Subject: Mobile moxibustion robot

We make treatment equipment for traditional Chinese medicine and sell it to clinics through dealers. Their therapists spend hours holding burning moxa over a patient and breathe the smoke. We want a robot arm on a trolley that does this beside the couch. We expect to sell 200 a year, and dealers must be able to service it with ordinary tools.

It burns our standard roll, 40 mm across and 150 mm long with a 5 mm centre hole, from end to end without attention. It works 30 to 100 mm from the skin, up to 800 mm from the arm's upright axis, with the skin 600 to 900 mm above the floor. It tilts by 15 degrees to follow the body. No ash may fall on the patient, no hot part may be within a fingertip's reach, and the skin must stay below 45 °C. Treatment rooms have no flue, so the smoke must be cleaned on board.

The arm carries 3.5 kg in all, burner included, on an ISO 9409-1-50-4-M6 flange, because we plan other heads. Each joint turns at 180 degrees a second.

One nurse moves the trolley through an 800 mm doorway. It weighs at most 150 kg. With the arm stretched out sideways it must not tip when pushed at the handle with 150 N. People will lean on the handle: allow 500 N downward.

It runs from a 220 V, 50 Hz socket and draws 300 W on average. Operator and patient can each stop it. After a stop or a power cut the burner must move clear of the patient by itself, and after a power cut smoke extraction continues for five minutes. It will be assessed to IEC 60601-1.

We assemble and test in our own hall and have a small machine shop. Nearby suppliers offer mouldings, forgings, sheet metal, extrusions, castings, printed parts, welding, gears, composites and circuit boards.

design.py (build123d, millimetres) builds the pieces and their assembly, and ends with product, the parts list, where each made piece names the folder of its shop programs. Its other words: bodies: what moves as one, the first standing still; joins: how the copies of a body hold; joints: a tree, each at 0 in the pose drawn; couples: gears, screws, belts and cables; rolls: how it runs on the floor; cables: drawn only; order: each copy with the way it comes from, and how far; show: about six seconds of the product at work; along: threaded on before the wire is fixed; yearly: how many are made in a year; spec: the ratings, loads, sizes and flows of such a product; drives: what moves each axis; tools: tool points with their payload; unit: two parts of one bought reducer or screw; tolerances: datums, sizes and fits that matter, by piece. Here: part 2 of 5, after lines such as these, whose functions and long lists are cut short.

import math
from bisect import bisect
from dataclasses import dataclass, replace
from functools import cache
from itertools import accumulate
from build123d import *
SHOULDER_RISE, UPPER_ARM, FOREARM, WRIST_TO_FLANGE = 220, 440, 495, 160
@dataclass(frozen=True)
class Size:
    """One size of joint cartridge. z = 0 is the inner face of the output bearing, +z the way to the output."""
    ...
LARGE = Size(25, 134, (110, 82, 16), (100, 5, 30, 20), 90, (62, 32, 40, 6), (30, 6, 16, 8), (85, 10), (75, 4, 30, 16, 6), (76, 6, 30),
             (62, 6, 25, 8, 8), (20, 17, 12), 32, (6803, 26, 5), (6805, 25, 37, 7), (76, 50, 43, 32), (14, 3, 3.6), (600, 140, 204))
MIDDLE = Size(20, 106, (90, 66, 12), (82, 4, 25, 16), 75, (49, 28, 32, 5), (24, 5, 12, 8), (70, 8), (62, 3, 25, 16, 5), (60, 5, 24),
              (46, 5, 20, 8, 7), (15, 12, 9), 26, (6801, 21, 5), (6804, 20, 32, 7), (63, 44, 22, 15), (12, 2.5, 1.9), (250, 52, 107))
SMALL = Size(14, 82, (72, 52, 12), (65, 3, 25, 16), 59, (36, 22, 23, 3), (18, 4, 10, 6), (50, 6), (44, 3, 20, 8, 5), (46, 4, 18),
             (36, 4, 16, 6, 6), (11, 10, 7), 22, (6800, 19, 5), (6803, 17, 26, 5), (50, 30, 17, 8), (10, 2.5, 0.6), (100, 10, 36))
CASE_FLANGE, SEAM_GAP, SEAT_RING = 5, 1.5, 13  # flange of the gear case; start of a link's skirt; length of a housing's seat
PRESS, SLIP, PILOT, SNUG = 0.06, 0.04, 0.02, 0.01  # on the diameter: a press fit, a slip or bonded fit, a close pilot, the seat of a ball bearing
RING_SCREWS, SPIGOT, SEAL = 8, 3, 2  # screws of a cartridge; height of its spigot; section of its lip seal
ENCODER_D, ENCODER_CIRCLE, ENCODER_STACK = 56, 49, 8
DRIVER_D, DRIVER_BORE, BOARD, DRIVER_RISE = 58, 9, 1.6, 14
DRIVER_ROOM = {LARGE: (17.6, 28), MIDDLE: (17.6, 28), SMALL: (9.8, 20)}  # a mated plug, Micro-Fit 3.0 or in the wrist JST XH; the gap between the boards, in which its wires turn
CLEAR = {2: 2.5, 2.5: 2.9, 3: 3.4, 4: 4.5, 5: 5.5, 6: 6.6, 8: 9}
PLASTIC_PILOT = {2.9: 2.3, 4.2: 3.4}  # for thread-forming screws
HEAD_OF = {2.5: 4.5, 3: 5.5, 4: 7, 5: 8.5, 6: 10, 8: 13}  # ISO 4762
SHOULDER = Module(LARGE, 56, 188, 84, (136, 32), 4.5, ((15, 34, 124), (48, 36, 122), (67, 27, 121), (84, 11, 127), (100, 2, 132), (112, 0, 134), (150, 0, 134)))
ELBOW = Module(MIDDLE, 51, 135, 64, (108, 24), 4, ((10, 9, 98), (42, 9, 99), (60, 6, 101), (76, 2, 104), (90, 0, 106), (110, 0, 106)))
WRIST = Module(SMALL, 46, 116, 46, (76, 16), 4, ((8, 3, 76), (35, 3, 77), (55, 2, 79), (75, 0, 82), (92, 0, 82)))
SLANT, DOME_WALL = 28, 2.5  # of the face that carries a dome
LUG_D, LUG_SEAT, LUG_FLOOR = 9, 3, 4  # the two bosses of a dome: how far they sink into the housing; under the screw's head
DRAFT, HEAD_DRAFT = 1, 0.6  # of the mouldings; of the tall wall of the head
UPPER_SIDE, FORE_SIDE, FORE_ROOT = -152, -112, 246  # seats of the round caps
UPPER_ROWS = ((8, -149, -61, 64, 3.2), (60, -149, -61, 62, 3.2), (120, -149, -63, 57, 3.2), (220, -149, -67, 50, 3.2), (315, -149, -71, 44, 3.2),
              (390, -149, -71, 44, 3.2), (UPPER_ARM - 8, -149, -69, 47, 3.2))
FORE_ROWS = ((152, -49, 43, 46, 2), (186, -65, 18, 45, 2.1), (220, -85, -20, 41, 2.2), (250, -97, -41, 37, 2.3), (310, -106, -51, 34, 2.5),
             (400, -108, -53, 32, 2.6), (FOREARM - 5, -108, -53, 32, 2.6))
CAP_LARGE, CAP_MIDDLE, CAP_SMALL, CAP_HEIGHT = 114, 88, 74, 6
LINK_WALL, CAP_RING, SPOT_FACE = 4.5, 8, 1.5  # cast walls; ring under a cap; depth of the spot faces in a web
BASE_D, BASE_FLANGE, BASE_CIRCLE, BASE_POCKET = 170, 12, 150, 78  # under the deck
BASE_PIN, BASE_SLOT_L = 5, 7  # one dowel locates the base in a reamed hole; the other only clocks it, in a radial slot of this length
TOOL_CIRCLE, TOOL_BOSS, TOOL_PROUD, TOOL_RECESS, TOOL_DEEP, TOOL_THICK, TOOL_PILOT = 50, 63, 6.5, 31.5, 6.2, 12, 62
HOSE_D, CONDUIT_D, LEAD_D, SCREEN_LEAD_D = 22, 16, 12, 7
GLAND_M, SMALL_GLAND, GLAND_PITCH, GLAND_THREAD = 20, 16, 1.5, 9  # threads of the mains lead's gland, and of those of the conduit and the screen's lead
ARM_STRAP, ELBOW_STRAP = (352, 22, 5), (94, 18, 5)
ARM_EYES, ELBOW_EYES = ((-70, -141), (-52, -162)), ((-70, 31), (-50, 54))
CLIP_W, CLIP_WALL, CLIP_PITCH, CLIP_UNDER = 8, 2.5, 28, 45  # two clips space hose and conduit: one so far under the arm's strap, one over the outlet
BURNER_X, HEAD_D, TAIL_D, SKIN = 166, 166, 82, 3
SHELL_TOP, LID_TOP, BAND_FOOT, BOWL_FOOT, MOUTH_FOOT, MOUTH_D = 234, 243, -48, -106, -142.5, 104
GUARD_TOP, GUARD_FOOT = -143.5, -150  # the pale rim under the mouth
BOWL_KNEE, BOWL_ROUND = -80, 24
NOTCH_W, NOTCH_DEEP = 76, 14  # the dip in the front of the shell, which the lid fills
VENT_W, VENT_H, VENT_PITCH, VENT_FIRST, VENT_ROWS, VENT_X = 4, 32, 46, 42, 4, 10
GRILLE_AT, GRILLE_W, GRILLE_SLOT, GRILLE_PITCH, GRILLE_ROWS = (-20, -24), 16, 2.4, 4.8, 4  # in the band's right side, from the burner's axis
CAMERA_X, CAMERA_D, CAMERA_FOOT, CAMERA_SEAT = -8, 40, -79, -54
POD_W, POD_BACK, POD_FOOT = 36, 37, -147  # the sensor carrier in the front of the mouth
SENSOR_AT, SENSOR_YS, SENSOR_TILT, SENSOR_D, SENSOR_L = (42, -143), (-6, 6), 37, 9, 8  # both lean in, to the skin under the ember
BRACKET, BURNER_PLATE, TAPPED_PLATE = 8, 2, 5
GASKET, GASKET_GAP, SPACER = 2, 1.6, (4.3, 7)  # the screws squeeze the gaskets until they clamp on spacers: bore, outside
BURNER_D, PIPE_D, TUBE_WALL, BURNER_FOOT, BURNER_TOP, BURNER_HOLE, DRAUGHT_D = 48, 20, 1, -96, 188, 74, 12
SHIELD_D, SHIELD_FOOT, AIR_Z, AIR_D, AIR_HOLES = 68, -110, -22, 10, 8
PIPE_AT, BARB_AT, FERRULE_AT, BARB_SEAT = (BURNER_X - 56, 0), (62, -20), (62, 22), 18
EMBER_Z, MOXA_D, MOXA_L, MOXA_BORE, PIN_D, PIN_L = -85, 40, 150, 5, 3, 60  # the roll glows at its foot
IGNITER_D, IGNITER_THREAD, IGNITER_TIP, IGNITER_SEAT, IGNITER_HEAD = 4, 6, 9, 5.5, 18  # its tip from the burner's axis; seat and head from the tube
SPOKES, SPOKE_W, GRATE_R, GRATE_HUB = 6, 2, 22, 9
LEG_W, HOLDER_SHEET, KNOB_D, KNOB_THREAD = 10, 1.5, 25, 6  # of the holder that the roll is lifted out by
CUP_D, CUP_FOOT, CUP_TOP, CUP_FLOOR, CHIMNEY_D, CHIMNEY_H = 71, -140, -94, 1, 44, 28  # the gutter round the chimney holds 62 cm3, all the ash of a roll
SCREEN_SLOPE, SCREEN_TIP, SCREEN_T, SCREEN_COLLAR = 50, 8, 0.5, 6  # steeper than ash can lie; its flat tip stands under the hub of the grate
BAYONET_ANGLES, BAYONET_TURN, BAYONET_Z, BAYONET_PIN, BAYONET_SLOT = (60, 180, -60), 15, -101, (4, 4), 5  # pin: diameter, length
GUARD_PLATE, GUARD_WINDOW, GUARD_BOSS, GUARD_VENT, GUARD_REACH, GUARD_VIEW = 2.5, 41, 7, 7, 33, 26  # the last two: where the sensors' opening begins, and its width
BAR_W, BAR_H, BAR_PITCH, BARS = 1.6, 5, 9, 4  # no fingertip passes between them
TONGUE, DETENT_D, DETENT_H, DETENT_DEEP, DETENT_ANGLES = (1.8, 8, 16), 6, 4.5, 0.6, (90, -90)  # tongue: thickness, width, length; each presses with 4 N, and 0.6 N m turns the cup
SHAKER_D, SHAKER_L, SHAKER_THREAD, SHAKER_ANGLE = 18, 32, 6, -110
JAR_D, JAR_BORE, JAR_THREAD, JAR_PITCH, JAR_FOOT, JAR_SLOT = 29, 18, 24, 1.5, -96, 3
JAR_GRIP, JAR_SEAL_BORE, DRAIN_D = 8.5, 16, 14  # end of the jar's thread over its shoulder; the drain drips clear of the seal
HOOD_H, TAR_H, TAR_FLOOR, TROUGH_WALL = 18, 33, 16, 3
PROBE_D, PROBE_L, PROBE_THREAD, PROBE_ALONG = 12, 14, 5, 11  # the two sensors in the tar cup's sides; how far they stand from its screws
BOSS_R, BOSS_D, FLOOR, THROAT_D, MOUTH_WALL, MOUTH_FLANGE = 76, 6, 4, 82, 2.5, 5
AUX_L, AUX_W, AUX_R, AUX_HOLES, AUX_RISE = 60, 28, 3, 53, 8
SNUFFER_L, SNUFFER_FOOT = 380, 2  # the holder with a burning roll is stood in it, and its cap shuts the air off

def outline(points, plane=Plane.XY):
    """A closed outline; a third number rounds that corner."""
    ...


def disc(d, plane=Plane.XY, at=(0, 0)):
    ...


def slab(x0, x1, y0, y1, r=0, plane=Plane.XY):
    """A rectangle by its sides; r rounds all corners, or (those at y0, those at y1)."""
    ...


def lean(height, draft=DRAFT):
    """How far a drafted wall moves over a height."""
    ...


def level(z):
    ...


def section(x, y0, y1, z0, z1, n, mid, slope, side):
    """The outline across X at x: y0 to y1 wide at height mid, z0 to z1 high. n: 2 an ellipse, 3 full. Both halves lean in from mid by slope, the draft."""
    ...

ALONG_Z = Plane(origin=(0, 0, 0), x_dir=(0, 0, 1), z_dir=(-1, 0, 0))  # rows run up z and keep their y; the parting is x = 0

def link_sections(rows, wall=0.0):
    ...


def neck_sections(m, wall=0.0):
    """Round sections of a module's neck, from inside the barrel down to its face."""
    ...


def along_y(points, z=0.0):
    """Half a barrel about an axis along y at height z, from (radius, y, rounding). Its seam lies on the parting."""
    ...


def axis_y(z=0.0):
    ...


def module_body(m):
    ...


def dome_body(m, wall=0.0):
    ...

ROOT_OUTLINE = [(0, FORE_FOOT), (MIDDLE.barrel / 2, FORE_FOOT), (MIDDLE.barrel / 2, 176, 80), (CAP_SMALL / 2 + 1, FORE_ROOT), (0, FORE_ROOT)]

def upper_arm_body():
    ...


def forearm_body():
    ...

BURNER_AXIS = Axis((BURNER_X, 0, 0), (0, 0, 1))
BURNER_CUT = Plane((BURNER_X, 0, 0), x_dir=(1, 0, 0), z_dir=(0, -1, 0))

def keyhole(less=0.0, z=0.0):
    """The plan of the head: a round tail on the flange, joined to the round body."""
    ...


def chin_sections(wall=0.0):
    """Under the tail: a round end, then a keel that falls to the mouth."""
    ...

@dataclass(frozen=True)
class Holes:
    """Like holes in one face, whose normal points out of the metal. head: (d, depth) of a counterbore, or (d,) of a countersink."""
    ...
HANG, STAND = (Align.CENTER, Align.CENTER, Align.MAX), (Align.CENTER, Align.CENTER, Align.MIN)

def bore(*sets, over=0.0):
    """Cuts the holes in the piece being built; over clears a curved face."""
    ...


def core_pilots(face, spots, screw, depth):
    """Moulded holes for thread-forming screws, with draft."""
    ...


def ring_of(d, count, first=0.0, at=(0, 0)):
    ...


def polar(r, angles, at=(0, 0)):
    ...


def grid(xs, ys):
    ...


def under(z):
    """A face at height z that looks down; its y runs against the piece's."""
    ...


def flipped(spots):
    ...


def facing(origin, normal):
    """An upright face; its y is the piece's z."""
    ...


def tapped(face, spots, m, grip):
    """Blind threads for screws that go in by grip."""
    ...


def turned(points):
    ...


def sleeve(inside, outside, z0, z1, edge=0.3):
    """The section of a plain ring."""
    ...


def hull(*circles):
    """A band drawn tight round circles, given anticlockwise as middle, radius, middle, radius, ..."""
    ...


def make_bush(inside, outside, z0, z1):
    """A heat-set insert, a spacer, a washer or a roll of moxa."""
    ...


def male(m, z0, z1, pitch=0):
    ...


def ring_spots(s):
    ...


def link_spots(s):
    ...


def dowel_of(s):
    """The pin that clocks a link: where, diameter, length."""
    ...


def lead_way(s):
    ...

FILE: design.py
def make_motor_ring(s):
    inside, z = s.main[1] / 2 - 1.5, s.back - 0.5
    with BuildPart() as ring:
        revolve(turned([(inside, z, 0.3), (21, z), (21, z - 4.5), (17, z - 4.5), (17, z - 1.5), (inside, z - 1.5)]), Axis.Z)
    return ring.part


def make_output_ring(s):
    with BuildPart() as ring:
        revolve(turned(sleeve(s.tail, 31, s.back - 5, s.back - 2.5)), Axis.Z)
    return ring.part


BOARD_TURN = Rot(0, 0, 60)  # of read heads and boards; it brings the motor's plug to the side of the neck


def make_read_head():
    """Reads both magnet rings. z = 0 is the brake; three pillars carry it."""
    with BuildPart() as head:
        revolve(turned(sleeve(20, ENCODER_D, -ENCODER_STACK, 2 - ENCODER_STACK)), Axis.Z)
        with Locations(*ring_of(ENCODER_CIRCLE, 3, 60)):
            Cylinder(2.4, ENCODER_STACK - 1, align=HANG)
        bore(Holes(level(0), ring_of(ENCODER_CIRCLE, 3, 60), 2.7, ENCODER_STACK), Holes(level(0), ring_of(ENCODER_CIRCLE, 3), 5.8, ENCODER_STACK))
        extrude(BOARD_TURN.inverse() * lead_way(SMALL), ENCODER_STACK, dir=(0, 0, -1), mode=Mode.SUBTRACT)
    return head.part


DRIVER_HOLES = Holes(level(BOARD), ring_of(ENCODER_CIRCLE, 3), 2.7, BOARD)


def board_tops(s):
    """Of the inner and the outer board, behind the brake."""
    return DRIVER_RISE + BOARD, DRIVER_RISE + DRIVER_ROOM[s][1] + 2 * BOARD


def make_driver_board():
    with BuildPart() as board:
        extrude(disc(DRIVER_D), BOARD)
        bore(DRIVER_HOLES, Holes(level(BOARD), ((0, 0),), DRIVER_BORE, BOARD))
    return board.part


# ---------------------------------------------------------------- housings and links
def toward_minus_y(y, z=0.0):
    return Plane((0, y, z), x_dir=(1, 0, 0), z_dir=(0, -1, 0))


def module_seats(m):
    """The planes z = 0 of the barrel's cartridge and of the neck's."""
    return toward_minus_y(-m.barrel), under(-m.neck)


def about(seat, points):
    """A section (radius, z) in the frame of a joint and the axis to revolve it about; the seam lies on the parting."""
    return outline(points, Plane(seat.origin, x_dir=seat.y_dir, z_dir=seat.x_dir)), Axis(seat.origin, seat.z_dir)


def lug_spots(m):
    return grid((6 - m.size.barrel / 2, m.size.barrel / 2 - 6), (0,))


def lug_face(m, rise=0.0):
    """Where a dome's bosses stand on the housing, or so far over it."""
    return Plane((0, m.cut - LUG_SEAT + rise, 0), x_dir=(1, 0, 0), z_dir=(0, 1, 0))


def lug_outline(x, d, face):
    """A boss that runs outward into the wall."""
    return face * hull((x, 0), d / 2, (x + math.copysign(8, x), 0), d / 2)


@cache
def module_room(m, stock=0.0, reach=1.0):
    """The hollow of a housing, running out by reach at its three mouths; stock is left in the seats."""
    s, r = m.size, m.size.barrel / 2
    seat_r, lead, haunch = s.case / 2 - stock, 0.5 * (not stock), (r - s.case / 2) / 2
    with BuildPart() as room:
        revolve(along_y([(0, CASE_FLANGE + 1 - m.barrel), (r - m.wall, CASE_FLANGE + 1 - m.barrel), (r - m.wall, m.dome[0] + reach), (0, m.dome[0] + reach * 1.3)]), axis_y())
        loft(neck_sections(m, m.wall))
        for seat in module_seats(m):
            end = -CASE_FLANGE - SEAT_RING
            revolve(*about(seat, [(0, 0), (r - 2, 0), (r - 2, end - haunch), (seat_r, end + stock / 2), (0, end + stock / 2)]), mode=Mode.SUBTRACT)
            mouth = [(seat_r + lead, -CASE_FLANGE), (seat_r, -CASE_FLANGE - lead)] if lead else []
            revolve(*about(seat, [(0, reach * 1.3 - CASE_FLANGE), (seat_r + lead, reach - CASE_FLANGE), *mouth, (seat_r, end), (0, end)]))
        for x, _ in lug_spots(m):
            extrude(lug_outline(x, LUG_D - 0.5, lug_face(m, -12)), 22, dir=(0, 1, 0), mode=Mode.SUBTRACT)
    return room.part


def module_holes(m):
    s = m.size
    grip = s.ring_screws[2] - s.ring[2] - CASE_FLANGE
    return [*(tapped(seat.offset(-CASE_FLANGE), ring_spots(s), s.ring_screws[1], grip) for seat in module_seats(m)),
            Holes(lug_face(m, 2 * LUG_SEAT), lug_spots(m), LUG_D + 0.2, 2 * LUG_SEAT, blind=True), tapped(lug_face(m), lug_spots(m), 3, 10 - LUG_FLOOR)]


def lock_holes():
    """Set screws round the wrist's neck lock the last cartridge in its seat."""
    r, z = SMALL.barrel / 2, CASE_FLANGE + 5 - WRIST.neck
    return [Holes(facing((x * r, y * r, z), (x, y, 0)), ((0, 0),), 4, r - SMALL.case / 2 + 0.2, "tap") for x, y in ring_of(2, 8)]


def make_housing(m):
    with BuildPart() as housing:
        add(module_body(m))
        add(module_room(m), mode=Mode.SUBTRACT)
        bore(*module_holes(m))
        if m is WRIST:
            bore(*lock_holes(), over=1)
    return housing.part


def dome_pockets(m, wall=0.0):
    """The wells of a dome's two screws."""
    return [extrude(disc(6.2 + 2 * wall, lug_face(m, LUG_FLOOR - wall), at), m.dome[0], taper=-DRAFT) for at in lug_spots(m)]


def make_dome(m):
    """Covers the two driver boards. Its two bosses stand in counterbores of the housing."""
    pockets = dome_pockets(m)
    with BuildPart() as room:
        add(dome_body(m, DOME_WALL))
        for x, _ in lug_spots(m):
            extrude(lug_outline(x, LUG_D - 0.3, lug_face(m)), m.dome[0], dir=(0, 1, 0), taper=-DRAFT, mode=Mode.SUBTRACT)
    with BuildPart() as dome:
        add(dome_body(m))
        add(room.part, mode=Mode.SUBTRACT)
        for at in lug_spots(m):
            extrude(disc(LUG_D - 0.5, lug_face(m), at), 2 * LUG_SEAT, taper=-DRAFT)
        add(pockets, mode=Mode.SUBTRACT)
        bore(Holes(lug_face(m, LUG_FLOOR), lug_spots(m), CLEAR[3], LUG_FLOOR))
    return dome.part


@dataclass(frozen=True)
class End:
    """One end of a link: its joint, the plane z = 0 of the cartridge, and the cap that closes it so far along z."""
    size: Size
    seat: Plane
    cap: float
    cap_z: float

    @property
    def opening(self):
        return self.cap - 17

    @property
    def cap_face(self):
        return self.seat.offset(self.cap_z)


UPPER_ENDS = (End(LARGE, toward_minus_y(-SHOULDER.barrel), CAP_LARGE, -UPPER_SIDE - SHOULDER.barrel),
              End(MIDDLE, toward_minus_y(-ELBOW.barrel, UPPER_ARM), CAP_MIDDLE, -UPPER_SIDE - ELBOW.barrel))
FORE_ENDS = (End(MIDDLE, level(ELBOW.neck), CAP_SMALL, FORE_ROOT - ELBOW.neck),
             End(SMALL, toward_minus_y(-WRIST.barrel, FOREARM), CAP_SMALL, -FORE_SIDE - WRIST.barrel))


def backward(face):
    """The same face seen from the other side; its y is turned round."""
    return Plane(face.origin, x_dir=face.x_dir, z_dir=-face.z_dir)


def skirt_section(s):
    """What is bored out of a link to take a cartridge's output."""
    r, spigot = s.ring[0] / 2 + SEAL, s.flange[2] / 2
    return [(0, 0), (r + 0.5, 0), (r + 0.5, SEAM_GAP), (r, SEAM_GAP + 0.5), (r, s.face), (spigot + 0.5, s.face), (spigot, s.face + 0.5), (spigot, s.web + 3), (0, s.web + 3)]


def link_holes(s, seat, extra=0.0):
    """Screws of a link, drilled from the side of the joint."""
    return [Holes(backward(seat.offset(s.face)), link_spots(s), CLEAR[s.link_screws[1]], s.link_screws[4] + extra)]


LINK_SLOT = 2  # by so much a link's dowel slot is longer than wide


def cut_dowel_slot(s, seat, extra=0.0):
    """The dowel only clocks a link: its slot is a slip fit across, and free along the radius, where the spigot centres."""
    ((x, _),), d, _ = dowel_of(s)
    r = (d + SLIP) / 2
    extrude(seat.offset(s.face) * hull((x - LINK_SLOT / 2, 0), r, (x + LINK_SLOT / 2, 0), r), s.link_screws[4] + extra, dir=seat.z_dir, mode=Mode.SUBTRACT)


def cap_spots(cap):
    return ring_of(cap - 9, 3, 90)


def cap_holes(end):
    """The threads of a cap, and the spot faces under the link's screws."""
    s = end.size
    return [Holes(end.cap_face, cap_spots(end.cap), 3, CAP_RING + 1, "tap"),
            Holes(end.seat.offset(s.web + SPOT_FACE), link_spots(s), HEAD_OF[s.link_screws[1]] + 1, SPOT_FACE, blind=True)]


@cache
def link_room(fore, stock=0.0, reach=1.0):
    """The hollow of the upper arm or the forearm, running out by reach under the caps."""
    with BuildPart() as room:
        loft(link_sections(FORE_ROWS if fore else UPPER_ROWS, LINK_WALL))
        for end in FORE_ENDS if fore else UPPER_ENDS:
            s, mouth = end.size, end.opening / 2 - stock
            r, floor, ring = s.barrel / 2 - LINK_WALL, s.web + SPOT_FACE, end.cap_z - CAP_RING
            knee, lip = ring - max(r - end.cap / 2 + 2, 1), end.cap / 2 - 1.5
            if end is FORE_ENDS[0]:
                knee, lip = ROOT_OUTLINE[2][1] - ELBOW.neck - 4, end.cap / 2 - 2
            revolve(*about(end.seat, [(0, 0), (s.barrel / 2 - 1, 0), (s.barrel / 2 - 1, floor), (0, floor)]), mode=Mode.SUBTRACT)
            revolve(*about(end.seat, [(mouth, ring), (end.cap / 2, ring), (end.cap / 2, end.cap_z + 4), (mouth, end.cap_z + 4)]), mode=Mode.SUBTRACT)
            revolve(*about(end.seat, [(0, floor), (r, floor, 3), (r, knee), (lip, ring), (mouth, ring), (mouth, end.cap_z + reach), (0, end.cap_z + reach * 1.3)]))
    return room.part


def make_link(fore):
    with BuildPart() as link:
        add(forearm_body() if fore else upper_arm_body())
        add(link_room(fore), mode=Mode.SUBTRACT)
        for end in FORE_ENDS if fore else UPPER_ENDS:
            revolve(*about(end.seat, skirt_section(end.size)), mode=Mode.SUBTRACT)
            bore(*link_holes(end.size, end.seat, SPOT_FACE), *cap_holes(end))
            cut_dowel_slot(end.size, end.seat, SPOT_FACE)
    return link.part


CAP_RIM = 4


def cap_spigot(d):
    return (d - 17) / 2 - 0.3


def make_cap(d):
    """A shallow round lid with a spigot; z = 0 is its seat."""
    r, spigot, under_rim = d / 2, cap_spigot(d), CAP_RIM - DOME_WALL
    with BuildPart() as cap:
        revolve(outline([(0, CAP_HEIGHT), (r / 3, CAP_HEIGHT), (r - 9, CAP_RIM), (r - lean(CAP_RIM), CAP_RIM, 1), (r, 0), (spigot, 0), (spigot, -2.5), (spigot - 0.5, -3), (spigot - 1.5, -3),
                         (spigot - 1.6, under_rim), (r / 3, CAP_HEIGHT - DOME_WALL), (0, CAP_HEIGHT - DOME_WALL)], Plane.XZ), Axis.Z)
        bore(Holes(level(CAP_RIM), cap_spots(d), CLEAR[3], CAP_RIM, head=(6.72,)))
    return cap.part


BASE_FOOT = SHOULDER_RISE - SHOULDER.neck
BASE_BOLTS = Holes(level(BASE_FOOT), ring_of(BASE_CIRCLE, 4, 45), CLEAR[8], BASE_FLANGE)
BASE_DOWEL_AT, BASE_SLOT_AT = ring_of(BASE_CIRCLE, 2)
BASE_SLOT_W = BASE_PIN + SLIP
BASE_DOWEL = Holes(level(BASE_FOOT), (BASE_DOWEL_AT,), BASE_PIN, BASE_FLANGE, "ream")


def cup_section(s, top, pocket, outside):
    """A turned link: the skirt and web of skirt_section, a pocket for the screws' heads, and the outside from the top down."""
    r, spigot = s.ring[0] / 2 + SEAL, s.flange[2] / 2
    return [(pocket / 2, top, 0.5), *outside, (s.barrel / 2, SEAM_GAP, 0.5), (r, SEAM_GAP, 0.5), (r, s.face), (spigot, s.face, 0.5), (spigot, s.web, 0.3), (pocket / 2, s.web)]


BASE_SECTION = cup_section(LARGE, BASE_FOOT, BASE_POCKET, [(BASE_D / 2, BASE_FOOT, 0.5), (BASE_D / 2, BASE_FOOT - BASE_FLANGE, 0.5), (LARGE.barrel / 2, BASE_FOOT - BASE_FLANGE)])


def base_slot(less=0.0):
    """A slip fit across the second dowel, and free toward the first."""
    with BuildSketch(level(BASE_FOOT)) as slot:
        with Locations(BASE_SLOT_AT):
            SlotOverall(BASE_SLOT_L - 2 * less, BASE_SLOT_W - 2 * less)
    return slot.sketch


def make_base():
    """In the frame of the first joint, so upside down. It stands under the deck"""
    with BuildPart() as base:
        revolve(turned(BASE_SECTION), Axis.Z)
        bore(*link_holes(LARGE, Plane.XY), BASE_BOLTS, BASE_DOWEL)
        cut_dowel_slot(LARGE, Plane.XY)
        extrude(base_slot(), -BASE_FLANGE, mode=Mode.SUBTRACT)
    return base.part


TOOL_FACE = WRIST_TO_FLANGE - WRIST.neck
TOOL_BACK, TOOL_RIM = TOOL_FACE - TOOL_THICK, TOOL_FACE - TOOL_PROUD
HUB_SECTION = cup_section(SMALL, TOOL_BACK, TOOL_PILOT, [(SMALL.barrel / 2, TOOL_BACK, 0.5)])
TOOL_SECTION = [(0, TOOL_FACE - TOOL_DEEP), (TOOL_RECESS / 2, TOOL_FACE - TOOL_DEEP), (TOOL_RECESS / 2, TOOL_FACE, 1), (TOOL_BOSS / 2, TOOL_FACE, 1), (TOOL_BOSS / 2, TOOL_RIM),
                (SMALL.barrel / 2, TOOL_RIM, 0.8), (SMALL.barrel / 2, TOOL_BACK, 0.5), ((TOOL_PILOT - SLIP) / 2, TOOL_BACK), ((TOOL_PILOT - SLIP) / 2, TOOL_BACK - 1.5, 0.3), (0, TOOL_BACK - 1.5)]
TOOL_SCREWS = Holes(level(TOOL_RIM), ring_of(72.5, 6), CLEAR[3], TOOL_RIM - TOOL_BACK, head=(6.72,))
TOOL_THREADS = Holes(level(TOOL_FACE), ring_of(TOOL_CIRCLE, 4, 45), 6, 9.5, "tap", True)
TOOL_DOWEL = Holes(level(TOOL_FACE), ((TOOL_CIRCLE / 2, 0),), 6, TOOL_DEEP, "ream", True)
HUB_THREADS = tapped(level(TOOL_BACK), TOOL_SCREWS.spots, 3, 4.5)
HUB_PORT = Holes(facing((0, -SMALL.barrel / 2, SMALL.web + 4.6), (0, -1, 0)), ((0, 0),), 8, 11, "tap", fine=1)  # M8 x 1 tool port


def make_flange_hub():
    with BuildPart() as hub:
        revolve(turned(HUB_SECTION), Axis.Z)
        bore(*link_holes(SMALL, Plane.XY), HUB_THREADS)
        cut_dowel_slot(SMALL, Plane.XY)
        bore(HUB_PORT, over=1)
    return hub.part


def make_tool_flange():
    with BuildPart() as flange:
        revolve(turned(TOOL_SECTION), Axis.Z)
        bore(TOOL_SCREWS, TOOL_THREADS, TOOL_DOWEL)
    return flange.part


def make_tool_port():
    """M8 socket of eight poles."""
    with BuildPart() as port:
        revolve(turned([(0, 0), (2.8, 0), (2.8, 5), (4.5, 5, 0.5), (4.5, 0), (4, 0), (4, -8), (0, -8)]), Axis.Z)
    return port.part


STRAP_EARS, STRAP_GAP = (5, 11), 2  # thickness of the ear under a screw's head, and of the one that it bites in; the slit that the screws narrow

def strap_sizes(on_arm):
    """Where the strap is split, and how far its screws are from the middle."""
    row = UPPER_ROWS[4]
    return ((row[1] + row[2]) / 2, row[3] + 11, ARM_STRAP) if on_arm else (0, MIDDLE.barrel / 2 + 11, ELBOW_STRAP)


def strap_outline(on_arm, more):
    if not on_arm:
        return disc(MIDDLE.barrel + 2 * more)
    _, y0, y1, half, n = UPPER_ROWS[4]
    return Face(ALONG_Z * section(0, y0 - more, y1 + more, -half - more, half + more, n, 0, math.tan(math.radians(1.5)), 0))


def strap_holes(on_arm):
    """Through both halves, from the side without eyes."""
    middle, reach, (_, width, _) = strap_sizes(on_arm)
    way = 1 if on_arm else -1
    return Holes(facing((0, middle + way * (STRAP_EARS[0] + STRAP_GAP / 2), width / 2), (0, way, 0)), grid((-reach, reach), (0,)), CLEAR[4], sum(STRAP_EARS) + STRAP_GAP + 3)


def make_strap(on_arm, eyes):
    """One half of a clamp round a link; one of the two carries the eyes for the hoses."""
    middle, reach, (_, width, thick) = strap_sizes(on_arm)
    side, ear = -1 if on_arm == eyes else 1, STRAP_EARS[eyes] + STRAP_GAP / 2
    with BuildPart() as strap:
        extrude(strap_outline(on_arm, thick), width, dir=(0, 0, 1))
        extrude(slab(-reach - 6, reach + 6, middle - ear, middle + ear, 2), width)
        if eyes:
            spots = list(zip(ARM_EYES if on_arm else ELBOW_EYES, (HOSE_D + 1, CONDUIT_D + 1)))
            for (x, y), d in spots:
                extrude(hull((x, y), d / 2 + 3, (0.5 * x, middle + (y - middle) * 0.6), 6), width)
            for at, d in spots:
                extrude(disc(d, at=at), width, mode=Mode.SUBTRACT)
        extrude(strap_outline(on_arm, 0), width, dir=(0, 0, 1), mode=Mode.SUBTRACT)
        split(bisect_by=facing((0, middle + side * STRAP_GAP / 2, 0), (0, side, 0)), keep=Keep.TOP)
        bore(replace(strap_holes(on_arm), d=PLASTIC_PILOT[4.2]) if eyes else strap_holes(on_arm))
    return strap.part


CLIP_EYES = (((0, 0), HOSE_D), ((CLIP_PITCH, 0), CONDUIT_D))


def make_hose_clip():
    """Two open eyes; hose and conduit are pressed in from either end."""
    with BuildSketch() as flat:
        add(slab(0, CLIP_PITCH, -CLIP_WALL, CLIP_WALL))
        for (at, d), side in zip(CLIP_EYES, (-1, 1)):
            with Locations(at):
                Circle(d / 2 + CLIP_WALL)
                Circle(d / 2, mode=Mode.SUBTRACT)
            with Locations((at[0] + side * d / 2, 0)):
                Rectangle(d, 0.7 * d, mode=Mode.SUBTRACT)
    return make_flat(flat.sketch, 0, CLIP_W)


# ---------------------------------------------------------------- head
BURNER = (BURNER_X, 0)
BRACKET_INSET, BRACKET_W, BOSS_HIGH = SKIN + 0.4, 149, -BAND_FOOT - BRACKET
BOSS_ANGLES, LUG_ANGLES, MOUTH_ANGLES = (62, 132, -132, -62), (45, 112, -112, -45), (60, 180, -60)
LID_FOOT, LID_WALL, MOUTH_R, MAGNET = 214, 2.5, 45.5, (8, 3)
THUMB_D, THUMB_HEAD, THUMB_L, EAR_PLAY, EAR_RIM = 16, 3.5, 25, 0.5, 3.5  # DIN 653 M4; the ears of the holder's cap round it
TAR_MIDDLE = tuple((a + b) / 2 for a, b in zip(PIPE_AT, BARB_AT))
TAR_R, TAR_LUG_R, TAR_LUG_AT, TAR_TURN = 16, 5, 19, math.degrees(math.atan2(PIPE_AT[1] - BARB_AT[1], PIPE_AT[0] - BARB_AT[0]))
TAR_LUGS = polar(TAR_LUG_AT, (TAR_TURN + 90, TAR_TURN - 90), TAR_MIDDLE)
HOOD_R, HOOD_LUGS, LUG_R = (30, 16), polar(45, (90, -90), BURNER), 6
AUX_AT, PILOT_SEAT = (BURNER_X + 58, 0), 24
BURNER_SCREWS = ring_of(88, 3, 0, BURNER)
SHAKER_HOLE = Holes(level(0), polar(58, [SHAKER_ANGLE], BURNER), SHAKER_THREAD, BRACKET, "tap")
BRACKET_WINDOWS = [(BURNER, BURNER_HOLE), (PIPE_AT, PIPE_D + 0.6), *((at, 14) for at in polar(58, (86, -86), BURNER))]
BRACKET_SEATS = [Holes(level(0), ((0, 0),), PILOT_SEAT, BRACKET, "ream"), Holes(level(0), (BARB_AT,), BARB_SEAT, BRACKET, "ream"),
                 Holes(level(0), TOOL_DOWEL.spots, 6, BRACKET, "ream")]
BRACKET_HOLES = [Holes(level(0), TOOL_THREADS.spots, CLEAR[6], BRACKET), Holes(level(0), polar(BOSS_R, BOSS_ANGLES + LUG_ANGLES, BURNER), 3.2, BRACKET),
                 Holes(level(0), BURNER_SCREWS, CLEAR[4], BRACKET), Holes(level(0), TAR_LUGS + polar(AUX_HOLES / 2, (90, -90), AUX_AT), 3, BRACKET, "tap"),
                 Holes(level(0), (FERRULE_AT,), SMALL_GLAND, BRACKET, "tap", fine=GLAND_PITCH), SHAKER_HOLE]


def plate_of(shape, windows):
    """A flat outline less its round windows (middle, diameter)."""
    with BuildSketch() as flat:
        add(shape)
        for at, d in windows:
            with Locations(at):
                Circle(d / 2, mode=Mode.SUBTRACT)
    return flat.sketch


def make_flat(shape, z, thick, *holes):
    """A piece cut from sheet, lying at height z."""
    with BuildPart() as flat:
        extrude(Pos(0, 0, z) * shape, thick, dir=(0, 0, 1))
        bore(*holes)
    return flat.part


def bracket_outline():
    """Cooling air passes its two flats."""
    return plate_of(keyhole(BRACKET_INSET) & slab(-HEAD_D, 2 * HEAD_D, -BRACKET_W / 2, BRACKET_W / 2), BRACKET_WINDOWS)


def make_bracket():
    """Carries the whole head, from the tool flange."""
    return make_flat(bracket_outline(), -BRACKET, BRACKET, *BRACKET_SEATS, *BRACKET_HOLES)


PILOT_SECTION = [(8, 5, 0.5), ((TOOL_RECESS - SLIP) / 2, 5, 0.8), ((TOOL_RECESS - SLIP) / 2, 0), ((PILOT_SEAT + PRESS) / 2, 0), ((PILOT_SEAT + PRESS) / 2, 0.5 - BRACKET, 0.5), (8, 0.5 - BRACKET, 0.5)]
BARB_SECTION = [(6.5, 32, 0.4), (8, 32), (9, 27), (8, 27), (8, 14), (13, 14, 1), (13, 0, 0.4), ((BARB_SEAT + PRESS) / 2, 0), ((BARB_SEAT + PRESS) / 2, -BRACKET, 0.5), (6.5, -BRACKET, 0.4)]
BOSS_SECTION = [(IGNITER_THREAD / 2, IGNITER_SEAT, 0.3), (6, IGNITER_SEAT, 0.4), (6, 0), (4.9, 0), (4.9, -TUBE_WALL), (IGNITER_THREAD / 2, -TUBE_WALL)]


def make_round(points):
    """A turned piece without holes."""
    with BuildPart() as piece:
        revolve(turned(points), Axis.Z)
    return piece.part


def shell_radius(z, less=0.0):
    return HEAD_D / 2 + lean(z, HEAD_DRAFT) - less


def band_sections(less=0.0):
    return [keyhole(less - lean(z, HEAD_DRAFT), z) for z in (0, BAND_FOOT)]


def boss_outline(angle, z):
    """A screw boss, tied to the wall of the head."""
    (at,), (wall,) = polar(BOSS_R, [angle], BURNER), polar(HEAD_D / 2, [angle], BURNER)
    return Pos(0, 0, z) * (hull(at, BOSS_D / 2, wall, BOSS_D / 2) & disc(2 * shell_radius(z, 1), at=BURNER))


def band_windows():
    """For the ready lamp and the buzzer."""
    front = facing((BURNER_X + HEAD_D / 2 - 2 * SKIN, 0, 0), (1, 0, 0))
    return [extrude(window, 4 * SKIN, taper=-2) for window in (slab(-6, 6, -14, -10.5, 1.5, front), disc(4, front, (-16, -38)))]


def band_grille():
    """Lets cooling air in."""
    with BuildSketch(facing((BURNER_X, 4 * SKIN - HEAD_D / 2, 0), (0, -1, 0))) as slots:
        with Locations(GRILLE_AT), GridLocations(0, GRILLE_PITCH, 1, GRILLE_ROWS):
            SlotOverall(GRILLE_W, GRILLE_SLOT)
    return extrude(slots.sketch, 6 * SKIN, taper=-1)


def make_band():
    windows = [*band_windows(), band_grille()]
    with BuildPart() as band:
        loft(band_sections(), ruled=True)
        loft(band_sections(SKIN), ruled=True, mode=Mode.SUBTRACT)
        for angle in BOSS_ANGLES:
            extrude(boss_outline(angle, BAND_FOOT), BOSS_HIGH, dir=(0, 0, 1), taper=HEAD_DRAFT)
        for face in (level(-BRACKET), under(BAND_FOOT)):
            core_pilots(face, polar(BOSS_R, BOSS_ANGLES, BURNER), 2.9, BOSS_HIGH / 2)
        add(windows, mode=Mode.SUBTRACT)
    return band.part


POD_LEADS, POD_SCREWS, POD_LEAD_D = grid((BURNER_X + 46.5,), SENSOR_YS), grid((BURNER_X + 43.5,), (-14, 14)), 4
SENSOR_PLACES = [Pos(BURNER_X + SENSOR_AT[0], y, SENSOR_AT[1]) * Rot(0, SENSOR_TILT, 0) for y in SENSOR_YS]
MOUTH_THREADS = Holes(level(BOWL_FOOT), polar(MOUTH_R, MOUTH_ANGLES, BURNER), 3, MOUTH_FLANGE, "tap")
BOWL_SEAT = BAND_FOOT - 4  # under the heads of its screws


@cache
def bowl_body(wall=0.0):
    """The underside of the head: the keel under the tail, less the way for the mouth, and the wells of the camera, the tar jar and the screws."""
    r, knee = shell_radius(BAND_FOOT, wall), BOWL_KNEE + wall * 0.4
    wells = [(CAMERA_D + 0.2, CAMERA_SEAT, (CAMERA_X, 0), 1), (JAR_D + 1.5, BOWL_KNEE, TAR_MIDDLE, 0.8), *((6, BOWL_SEAT + wall, at, 0.6) for at in polar(BOSS_R, BOSS_ANGLES, BURNER))]
    with BuildPart() as body:
        revolve(outline([(0, BAND_FOOT), (r, BAND_FOOT), (r - lean(BAND_FOOT - knee), knee, BOWL_ROUND - wall), (MOUTH_D / 2 + 3 - wall * 0.4, BOWL_FOOT + wall), (0, BOWL_FOOT + wall)], BURNER_CUT), BURNER_AXIS)
        loft(chin_sections(wall))
        extrude(disc(MOUTH_D + 0.8 + 2 * wall, level(BOWL_FOOT + wall * FLOOR / SKIN), BURNER), -60, taper=-DRAFT, mode=Mode.SUBTRACT)
        for d, z, at, thin in wells:
            extrude(disc(d + 2 * thin * wall, level(z), at), -60, taper=-DRAFT, mode=Mode.SUBTRACT)
    return body.part


def make_bowl():
    with BuildPart() as bowl:
        add(bowl_body())
        add(bowl_body(SKIN), mode=Mode.SUBTRACT)
        floor = level(BOWL_FOOT + FLOOR)
        bore(Holes(floor, (BURNER,), THROAT_D, FLOOR), Holes(floor, POD_LEADS, POD_LEAD_D, FLOOR), Holes(floor, POD_SCREWS + MOUTH_THREADS.spots, 3.2, FLOOR),
             Holes(level(BAND_FOOT), polar(BOSS_R, BOSS_ANGLES, BURNER), 3.2, BAND_FOOT - BOWL_SEAT))
    return bowl.part


MOUTH_SECTION = [(THROAT_D / 2, BOWL_FOOT, 0.3), (MOUTH_D / 2, BOWL_FOOT, 0.3), (MOUTH_D / 2, MOUTH_FOOT, 1), (MOUTH_D / 2 - MOUTH_WALL, MOUTH_FOOT, 0.6),
                 (MOUTH_D / 2 - MOUTH_WALL, BOWL_FOOT - MOUTH_FLANGE), (THROAT_D / 2, BOWL_FOOT - MOUTH_FLANGE, 0.3)]
MOUTH_HOLES = replace(MOUTH_THREADS, spots=polar(MOUTH_R, MOUTH_ANGLES))


def mouth_gap():
    """Where the sensor carrier stands."""
    return slab(THROAT_D / 2 - 20, MOUTH_D / 2 + 12, -POD_W / 2 - 0.4, POD_W / 2 + 0.4, 9)


MOUTH_BORE = MOUTH_D - 2 * MOUTH_WALL
DETENT_R, FLUTE_L = (MOUTH_BORE - DETENT_D) / 2 + DETENT_DEEP + 0.1, TONGUE[2] + 2
FLUTES = Holes(under(MOUTH_FOOT), polar(DETENT_R, DETENT_ANGLES), DETENT_D, FLUTE_L, blind=True)


def make_mouth():
    """A cool skirt round the ash cup. The guard's two detents click into its flutes."""
    with BuildPart() as mouth:
        revolve(turned(MOUTH_SECTION), Axis.Z)
        extrude(mouth_gap(), MOUTH_FOOT, dir=(0, 0, 1), mode=Mode.SUBTRACT)
        bore(MOUTH_HOLES, FLUTES)
    return mouth.part


def make_sensor_carrier():
    """Its foot is bevelled square to the sensors, so that it hides nothing from them, and stands inside the guard's rim."""
    with BuildPart() as pod:
        extrude(disc(MOUTH_D, level(MOUTH_FOOT), BURNER), BOWL_FOOT - MOUTH_FOOT)
        extrude(disc(MOUTH_BORE - 1.5, level(POD_FOOT), BURNER), MOUTH_FOOT - POD_FOOT)
        extrude(slab(BURNER_X + POD_BACK, BURNER_X + HEAD_D, -POD_W / 2, POD_W / 2, 1, level(POD_FOOT)), 60, mode=Mode.INTERSECT)
        split(bisect_by=Plane(SENSOR_PLACES[0]), keep=Keep.TOP)
        bore(*(Holes(backward(Plane(at)), ((0, 0),), SENSOR_D + 0.1, SENSOR_L) for at in SENSOR_PLACES),
             Holes(level(BOWL_FOOT), POD_LEADS, POD_LEAD_D, BOWL_FOOT - SENSOR_AT[1] - 4), Holes(level(BOWL_FOOT), POD_SCREWS, PLASTIC_PILOT[2.9], 11))
    return pod.part


def notch_outline():
    return outline([(-NOTCH_W / 2 - 5, SHELL_TOP + 2), (0, SHELL_TOP - NOTCH_DEEP - 3, 30), (NOTCH_W / 2 + 5, SHELL_TOP + 2)], Plane.YZ.offset(BURNER_X))


def vents(side):
    """Two columns of slots to the left or to the right."""
    with BuildSketch(facing((BURNER_X, side * (HEAD_D / 2 - 2 * SKIN), VENT_FIRST), (0, side, 0))) as slots:
        with Locations(*grid((-VENT_X, VENT_X), [k * VENT_PITCH for k in range(VENT_ROWS)])):
            SlotOverall(VENT_H, VENT_W, rotation=90)
    return extrude(slots.sketch, 4 * SKIN, taper=-2)


def make_shell():
    slots = [vents(side) for side in (-1, 1)]
    with BuildPart() as shell:
        revolve(outline([(shell_radius(0, SKIN), 0), (shell_radius(0), 0), (shell_radius(SHELL_TOP), SHELL_TOP), (shell_radius(SHELL_TOP, SKIN), SHELL_TOP)], BURNER_CUT), BURNER_AXIS)
        for angle in LUG_ANGLES:
            extrude(boss_outline(angle, 0), 10, dir=(0, 0, 1), taper=DRAFT)
        extrude(notch_outline(), HEAD_D, mode=Mode.SUBTRACT)
        add(slots, mode=Mode.SUBTRACT)
        core_pilots(level(10), polar(BOSS_R, LUG_ANGLES, BURNER), 2.9, 10)
    return shell.part


def lid_outline(wall=0.0):
    r = shell_radius(LID_FOOT, SKIN + 0.3) - wall
    return outline([(0, LID_TOP - wall), (r - lean(LID_TOP - wall - LID_FOOT), LID_TOP - wall, 5 - wall), (r, LID_FOOT), (0, LID_FOOT)], BURNER_CUT)


HOOD_FOOT, TAR_TOP = BURNER_TOP + 1, -BRACKET - GASKET_GAP
HOOD_TOP, TAR_FOOT = HOOD_FOOT + HOOD_H, TAR_TOP - TAR_H
LID_SEAT = HOOD_TOP + THUMB_HEAD


def make_lid():
    """Its two magnets stand on the thumb screws of the hood."""
    high = LID_TOP - LID_WALL - LID_SEAT
    with BuildPart() as lid:
        revolve(lid_outline(), BURNER_AXIS)
        revolve(lid_outline(LID_WALL), BURNER_AXIS, mode=Mode.SUBTRACT)
        for at in HOOD_LUGS:
            extrude(disc(MAGNET[0] + 2.2, level(LID_SEAT), at), high, taper=-DRAFT)
            extrude(disc(MAGNET[0] - 0.6, level(LID_SEAT), at), high, taper=DRAFT, mode=Mode.SUBTRACT)
        bore(Holes(under(LID_SEAT), HOOD_LUGS, MAGNET[0] + 0.1, MAGNET[1]))
    return lid.part


PLATE_FOOT, PLATE_HEAD = GASKET_GAP + TAPPED_PLATE, BURNER_TOP - BURNER_PLATE
BURNER_BORE, GRATE_Z, CUP_SEAT = BURNER_D - 2 * TUBE_WALL, EMBER_Z - BURNER_PLATE, CUP_FOOT + CUP_FLOOR
IGNITER_HOLE, IGNITER_WAY = (Holes(facing((0, d / 2, EMBER_Z - IGNITER_D / 2), (0, 1, 0)), ((0, 0),), 10, 4) for d in (BURNER_D, SHIELD_D))
TUBES = {"burner": (BURNER_D, BURNER_FOOT, BURNER_TOP), "pipe": (PIPE_D, -BRACKET - 8, BURNER_TOP), "snuffer": (BURNER_D, 0, SNUFFER_L),
         "shield": (SHIELD_D, SHIELD_FOOT, GASKET_GAP), "cup": (CUP_D, CUP_SEAT, CUP_TOP), "chimney": (CHIMNEY_D, CUP_SEAT, CUP_SEAT + CHIMNEY_H)}


def round_faces(d, z, angles):
    """Faces that touch a tube at these angles, at height z."""
    return [facing((x * d / 2, y * d / 2, z), (x, y, 0)) for x, y in polar(1, angles)]


AIR_INLETS = [Holes(face, ((0, 0),), AIR_D, 4) for face in round_faces(SHIELD_D, AIR_Z, range(0, 360, 360 // AIR_HOLES))]
PIN_HOLES = [Holes(face, ((0, 0),), BAYONET_PIN[0] + 0.1, 2) for face in round_faces(CUP_D, BAYONET_Z, BAYONET_ANGLES)]
TUBE_HOLES = {"burner": [IGNITER_HOLE], "shield": [IGNITER_WAY, *AIR_INLETS], "cup": PIN_HOLES}


def make_tube(kind):
    """The burner, the pipe that takes the smoke down, the snuffer, or a wall of the shield or of the ash cup."""
    d, z0, z1 = TUBES[kind]
    with BuildPart() as tube:
        extrude(disc(d, level(z0)), z1 - z0)
        extrude(disc(d - 2 * TUBE_WALL, level(z0)), z1 - z0, mode=Mode.SUBTRACT)
        bore(*TUBE_HOLES.get(kind, ()), over=1)
    return tube.part


SLOT_ANGLES, SLOT_HALF, SLOT_DEEP = [a - BAYONET_TURN / 2 for a in BAYONET_ANGLES], SHIELD_D / 2 * math.sin(math.radians(BAYONET_TURN / 2)), 3
SLOT_FACES = round_faces(SHIELD_D, BAYONET_Z + (BAYONET_SLOT - BAYONET_PIN[0]) / 2, SLOT_ANGLES)
SLOT_PATH = ((-SLOT_HALF, SHIELD_FOOT - BAYONET_Z - BAYONET_SLOT), (-SLOT_HALF, 0), (SLOT_HALF, 0))  # up from the foot, then across; the pin hangs on its lower edge


def make_shield():
    """A jacket round the fire. The draught comes in by its holes and cools it on the way down; the ash cup hangs in three bayonet slots at its foot."""
    with BuildPart() as shield:
        add(make_tube("shield"))
        for face in SLOT_FACES:
            for start, end in zip(SLOT_PATH, SLOT_PATH[1:]):
                extrude(face * hull(start, BAYONET_SLOT / 2, end, BAYONET_SLOT / 2), SLOT_DEEP, dir=-face.z_dir, mode=Mode.SUBTRACT)
    return shield.part


GUTTER_SCREWS = polar((CUP_D + CHIMNEY_D) / 4 - TUBE_WALL / 2, BAYONET_ANGLES)
CUP_PIN_SECTION = [(0, 0), (BAYONET_PIN[0] / 2, 0), (BAYONET_PIN[0] / 2, -BAYONET_PIN[1]), (0, -BAYONET_PIN[1])]


def cup_floor_outline():
    """The heat passes its middle."""
    return plate_of(disc(CUP_D), [((0, 0), CHIMNEY_D - 2 * TUBE_WALL), *((at, 3.2) for at in GUTTER_SCREWS)])


def make_ash_screen():
    """Its collar fits over the chimney."""
    inside, foot = CHIMNEY_D / 2 + 0.05, TUBES["chimney"][2]
    outside, tip = inside + SCREEN_T, SCREEN_TIP / 2
    top = foot + (outside - tip) * math.tan(math.radians(SCREEN_SLOPE))
    with BuildPart() as screen:
        revolve(turned([(0, top), (tip, top), (outside, foot), (outside, foot - SCREEN_COLLAR), (inside, foot - SCREEN_COLLAR), (inside, foot), (inside - SCREEN_T / 2, foot),
                        (tip - SCREEN_T / 2, top - SCREEN_T), (0, top - SCREEN_T)]), Axis.Z)
    return screen.part


def guard_opening():
    """For the foot of the sensor carrier, with room for the turn of the bayonet, and for the sensors' view."""
    with BuildSketch() as flat:
        add(slab(0, MOUTH_D, -GUARD_VIEW / 2, GUARD_VIEW / 2))
        for turn in (0, BAYONET_TURN):
            add(Rot(0, 0, turn) * slab(SENSOR_AT[0] - 1, MOUTH_D, -POD_W / 2 - 1, POD_W / 2 + 1))
        Circle(MOUTH_BORE / 2, mode=Mode.INTERSECT)
        Circle(GUARD_REACH, mode=Mode.SUBTRACT)
    return flat.sketch


def make_tongue():
    """A spring leaf of the guard, on +x. Its detent is coned at the top, so that it slides into the mouth."""
    (thick, wide, long), face, r = TONGUE, MOUTH_BORE / 2 - 0.5, DETENT_D / 2 - 0.1
    top = GUARD_TOP + long
    with BuildPart() as tongue:
        extrude(disc(2 * r, level(top - DETENT_H), (DETENT_R, 0)), DETENT_H)
        chamfer(tongue.edges().group_by(Axis.Z)[-1], 2, 1.2, reference=tongue.faces().filter_by(GeomType.CYLINDER)[0])
        split(bisect_by=Plane.YZ.offset(face - thick / 2), keep=Keep.TOP)
        extrude(slab(face - thick, face, -wide / 2, wide / 2, plane=level(GUARD_TOP)), long)
    return tongue.part


def make_guard():
    """Keeps skin off the hot steel, and is the cool handle of the ash cup. Air is drawn in through it; its bars leave five sixths of the window open."""
    tongue, vents = make_tongue(), polar((CUP_D + MOUTH_BORE) / 4 - 1, range(60, 320, 20))
    with BuildSketch(level(GUARD_TOP)) as bars:
        with GridLocations(0, BAR_PITCH, 1, BARS):
            Rectangle(GUARD_WINDOW, BAR_W)
        Circle(GUARD_WINDOW / 2 + 1, mode=Mode.INTERSECT)
    with BuildPart() as guard:
        revolve(turned([(GUARD_WINDOW / 2, GUARD_TOP), (MOUTH_D / 2, GUARD_TOP, 0.4), (MOUTH_D / 2, GUARD_FOOT, 1), (MOUTH_BORE / 2, GUARD_FOOT, 0.6), (MOUTH_BORE / 2, GUARD_TOP - GUARD_PLATE),
                        (GUARD_WINDOW / 2 + 2, GUARD_TOP - GUARD_PLATE), (GUARD_WINDOW / 2 + 2, GUARD_TOP - BAR_H), (GUARD_WINDOW / 2, GUARD_TOP - BAR_H)]), Axis.Z)
        extrude(bars.sketch, -BAR_H)
        extrude(Pos(0, 0, GUARD_FOOT) * guard_opening(), GUARD_TOP - GUARD_FOOT, dir=(0, 0, 1), mode=Mode.SUBTRACT)
        for at in GUTTER_SCREWS:
            extrude(disc(GUARD_BOSS, level(GUARD_FOOT), at), CUP_FOOT - GUARD_FOOT)
        add([Rot(0, 0, angle) * tongue for angle in DETENT_ANGLES])
        bore(Holes(level(CUP_FOOT), GUTTER_SCREWS, PLASTIC_PILOT[2.9], CUP_FOOT - GUARD_FOOT - 1), Holes(level(GUARD_TOP), vents, GUARD_VENT, GUARD_PLATE))
    return guard.part


def burner_plate_outline(top):
    """Ties the burner to the smoke pipe."""
    return plate_of(hull(BURNER, 52, PIPE_AT, 17), [(BURNER, BURNER_D + 0.2), (PIPE_AT, PIPE_D + 0.2), *((at, CLEAR[4]) for at in HOOD_LUGS if top)])


def burner_gasket_outline():
    return plate_of(hull(BURNER, 52, PIPE_AT, 17), [(BURNER, BURNER_HOLE), (PIPE_AT, PIPE_D), *((at, SPACER[1] + 0.2) for at in BURNER_SCREWS)])


FOOT_THREADS = Holes(level(PLATE_FOOT), BURNER_SCREWS, 4, TAPPED_PLATE, "tap")


LEG_X, LEG_L = GRATE_R - HOLDER_SHEET, HOOD_TOP + HOLDER_SHEET - GRATE_Z


def grate_outline():
    """A star that leaves four fifths of the ember bare and lets its ash fall. Two spokes end in a foot for the holder's legs."""
    with BuildSketch() as flat:
        Circle(GRATE_HUB / 2)
        with PolarLocations(GRATE_R / 2, SPOKES):
            Rectangle(GRATE_R, SPOKE_W)
        with PolarLocations(LEG_X - SPOKE_W / 2, 2):
            Rectangle(SPOKE_W, LEG_W)
        Rectangle(2 * LEG_X, 2 * GRATE_R, mode=Mode.INTERSECT)
        Circle(PIN_D / 2 + 0.05, mode=Mode.SUBTRACT)
    return flat.sketch


def leg_outline():
    return slab(-LEG_W / 2, LEG_W / 2, 0, LEG_L)


def holder_cap_outline():
    """It shuts the hood, or the snuffer. Its ears drop over the thumb screws, which keeps the spokes clear of the igniter."""
    ears = [(x - BURNER_X, y) for x, y in HOOD_LUGS]
    with BuildSketch() as flat:
        for at in ears:
            add(hull((0, 0), HOOD_R[0] - 1, at, THUMB_D / 2 + EAR_PLAY + EAR_RIM))
        with Locations(*ears):
            Circle(THUMB_D / 2 + EAR_PLAY, mode=Mode.SUBTRACT)
        with PolarLocations(LEG_X + HOLDER_SHEET / 2, 2):
            Rectangle(HOLDER_SHEET + 0.1, LEG_W + 0.1, mode=Mode.SUBTRACT)
        Circle(CLEAR[KNOB_THREAD] / 2, mode=Mode.SUBTRACT)
    return flat.sketch


KNOB_HOLE = Holes(under(0), ((0, 0),), KNOB_THREAD, 11, "tap")


def make_knob():
    """DIN 319."""
    with BuildPart() as knob:
        with Locations((0, 0, KNOB_D * 0.4)):
            Sphere(KNOB_D / 2)
        split(bisect_by=Plane.XY, keep=Keep.TOP)
        bore(KNOB_HOLE)
    return knob.part


def hood_outline():
    return hull(BURNER, HOOD_R[0], HOOD_LUGS[0], LUG_R, PIPE_AT, HOOD_R[1], HOOD_LUGS[1], LUG_R)


def hood_pocket():
    return hull(BURNER, HOOD_R[0] - TROUGH_WALL, PIPE_AT, HOOD_R[1] - TROUGH_WALL)


def tar_outline():
    return hull(PIPE_AT, TAR_R, TAR_LUGS[0], TAR_LUG_R, BARB_AT, TAR_R, TAR_LUGS[1], TAR_LUG_R)


def tar_pocket():
    return hull(PIPE_AT, TAR_R - TROUGH_WALL, BARB_AT, TAR_R - TROUGH_WALL)


def draught_outline():
    """Its small hole over the pipe sets the rate of burning."""
    return plate_of(hood_outline(), [(BURNER, BURNER_BORE), (PIPE_AT, DRAUGHT_D), *((at, CLEAR[4]) for at in HOOD_LUGS)])


def tar_gasket_outline():
    return plate_of(tar_outline(), [(PIPE_AT, PIPE_D), (BARB_AT, BARB_SEAT - 3), *((at, SPACER[1] + 0.2) for at in TAR_LUGS)])


HOOD_HOLES, TAR_HOLES = Holes(under(HOOD_FOOT), HOOD_LUGS, CLEAR[4], HOOD_H), Holes(level(TAR_TOP), TAR_LUGS, CLEAR[3], TAR_H)
HOOD_OPENING, TAR_DRAIN = BURNER_BORE + 0.5, Holes(under(TAR_FOOT), flipped([TAR_MIDDLE]), DRAIN_D, TAR_FLOOR)
JAR_SOCKET = replace(TAR_DRAIN, d=JAR_THREAD, depth=JAR_GRIP + 2.5, kind="tap", blind=True, fine=JAR_PITCH)  # its flat floor is the seat of the seal


def probe_port(side):
    """A thread in the flat between a screw of the tar cup and its end under the pipe."""
    half = math.dist(PIPE_AT, TAR_MIDDLE)
    angle = TAR_TURN + side * math.degrees(math.atan2(TAR_LUG_AT, -half) - math.acos((TAR_R - TAR_LUG_R) / math.hypot(TAR_LUG_AT, half)))
    (normal,), (corner,) = polar(1, [angle]), polar(TAR_LUG_R, [angle], TAR_LUGS[side < 0])
    return Holes(facing((*corner, TAR_TOP - (TAR_H - TAR_FLOOR) / 2), (*normal, 0)), ((-side * PROBE_ALONG, 0),), PROBE_THREAD, 9.5, "tap")


PROBE_PORTS = {"draught": probe_port(1), "flue": probe_port(-1)}


def make_hood():
    """Leads the smoke from the burner over to the pipe. The holder passes its opening; it comes off only for cleaning."""
    with BuildPart() as hood:
        extrude(Pos(0, 0, HOOD_FOOT) * hood_outline(), HOOD_H, dir=(0, 0, 1))
        extrude(Pos(0, 0, HOOD_FOOT) * hood_pocket(), HOOD_H - TROUGH_WALL, dir=(0, 0, 1), mode=Mode.SUBTRACT)
        bore(HOOD_HOLES, Holes(level(HOOD_TOP), (BURNER,), HOOD_OPENING, TROUGH_WALL))
    return hood.part


def make_tar_cup():
    """The smoke turns round in it, and drops its tar, which drains into the jar."""
    with BuildPart() as cup:
        extrude(Pos(0, 0, TAR_TOP) * tar_outline(), TAR_H, dir=(0, 0, -1))
        extrude(Pos(0, 0, TAR_TOP) * tar_pocket(), TAR_H - TAR_FLOOR, dir=(0, 0, -1), mode=Mode.SUBTRACT)
        bore(TAR_HOLES, TAR_DRAIN, JAR_SOCKET, *PROBE_PORTS.values())
    return cup.part


JAR_SEAT, JAR_NECK, JAR_RELIEF = TAR_FOOT + JAR_SOCKET.pilot[1], JAR_THREAD - 2.2, 3
JAR_TOP = JAR_SEAT - GASKET_GAP
JAR_SECTION = [(0, JAR_FOOT + 5), (JAR_BORE / 2, JAR_FOOT + 5), (JAR_BORE / 2, JAR_TOP, 0.2), (JAR_NECK / 2, JAR_TOP, 0.2), (JAR_NECK / 2, TAR_FOOT + JAR_GRIP),
               (JAR_THREAD / 2, TAR_FOOT + JAR_GRIP - 1.1), (JAR_THREAD / 2, TAR_FOOT + JAR_RELIEF), (JAR_NECK / 2, TAR_FOOT + JAR_RELIEF), (JAR_NECK / 2, TAR_FOOT),
               (JAR_D / 2, TAR_FOOT, 0.3), (JAR_D / 2, JAR_FOOT, 1), (0, JAR_FOOT)]
JAR_THREADS = male(JAR_THREAD, TAR_FOOT + JAR_GRIP, TAR_FOOT + JAR_RELIEF, JAR_PITCH)

def make_jar_seal():
    """It stays in its seat, over the thread, which it keeps dry. When the jar's shoulder stops on the cup, its rim has squeezed it by a fifth: 200 N, or 1 N m."""
    foot = JAR_TOP + (GASKET_GAP - GASKET) / 2
    return make_bush(JAR_SEAL_BORE, JAR_SOCKET.pilot[0], foot, foot + GASKET)


def make_tar_jar():
    """A coin unscrews it from outside, through a well in the keel."""
    with BuildPart() as jar:
        revolve(turned(JAR_SECTION), Axis.Z)
        extrude(slab(-JAR_D, JAR_D, -JAR_SLOT / 2, JAR_SLOT / 2, plane=level(JAR_FOOT)), JAR_SLOT, mode=Mode.SUBTRACT)
    return jar.part


AUX_BOARD_HOLES = Holes(level(BOARD), ring_of(AUX_HOLES, 2), 3.2, BOARD)


def make_aux_board():
    """One in the head, for igniter, shaker and sensors; one in the cabinet, for blower, catalyst, fan and light."""
    return make_flat(slab(-AUX_L / 2, AUX_L / 2, -AUX_W / 2, AUX_W / 2, AUX_R), 0, BOARD, AUX_BOARD_HOLES)


# The igniter's rod lies between two spokes, under the roll's end face, which rests on it
IGNITER_END = IGNITER_TIP - BURNER_D / 2
IGNITER_SECTION = [(0, IGNITER_HEAD), (4.5, IGNITER_HEAD, 0.5), (4.5, IGNITER_SEAT), (IGNITER_THREAD / 2, IGNITER_SEAT), (IGNITER_THREAD / 2, -TUBE_WALL), (IGNITER_D / 2, -TUBE_WALL),
                   (IGNITER_D / 2, IGNITER_END, 0.5), (0, IGNITER_END)]
THUMB_SECTION = [(0, THUMB_HEAD), (THUMB_D / 2, THUMB_HEAD, 0.4), (THUMB_D / 2, 0, 0.4), (2, 0), (2, -THUMB_L, 0.4), (0, -THUMB_L)]
STUD = 7  # thread of the shaker and of the two sensors in the tar cup
SHAKER_SECTION = [(0, SHAKER_L), (SHAKER_D / 2, SHAKER_L, 1), (SHAKER_D / 2, 0, 0.5), (SHAKER_THREAD / 2, 0), (SHAKER_THREAD / 2, -STUD, 0.6), (0, -STUD)]
PROBE_BODY = [(0, PROBE_L), (PROBE_D / 2, PROBE_L, 1), (PROBE_D / 2, 0, 0.5), (PROBE_THREAD / 2, 0), (PROBE_THREAD / 2, -STUD, 0.5)]
PROBE_SECTIONS = {"draught": [*PROBE_BODY, (1, -STUD), (1, 0), (0, 0)], "flue": [*PROBE_BODY, (1.5, -STUD), (1.5, -20, 0.5), (0, -20)]}
CAMERA_SECTION = [(0, CAMERA_SEAT + 2), (CAMERA_D / 2 + 2, CAMERA_SEAT + 2), (CAMERA_D / 2 + 2, CAMERA_SEAT), (CAMERA_D / 2, CAMERA_SEAT), (CAMERA_D / 2, CAMERA_FOOT, 3), (8, CAMERA_FOOT),
                  (6, CAMERA_FOOT + 2), (0, CAMERA_FOOT + 2)]
PIN_SECTION = [(0, PIN_L), (0.4, PIN_L), (PIN_D / 2, PIN_L - 3), (PIN_D / 2, 0), (0, 0)]
MAGNET_SECTION = [(0, MAGNET[1]), (MAGNET[0] / 2, MAGNET[1], 0.15), (MAGNET[0] / 2, 0, 0.15), (0, 0)]
SENSOR_SECTION = [(0, SENSOR_L), (SENSOR_D / 2, SENSOR_L, 0.3), (SENSOR_D / 2, 0, 0.3), (2.5, 0), (2.5, 1), (0, 1)]
CONDUIT_STOP, CONDUIT_GRIP = 10, 28  # heights in a conduit's gland: where the conduit ends, and the top of the claws that grip it
CONDUIT_GLAND_SECTION = [(CONDUIT_D / 2, CONDUIT_GRIP), (11.5, CONDUIT_GRIP, 1.5), (11.5, 0, 0.5), (SMALL_GLAND / 2, 0), (SMALL_GLAND / 2, -GLAND_THREAD, 0.8), (5.5, -GLAND_THREAD),
                         (5.5, CONDUIT_STOP), (CONDUIT_D / 2, CONDUIT_STOP)]
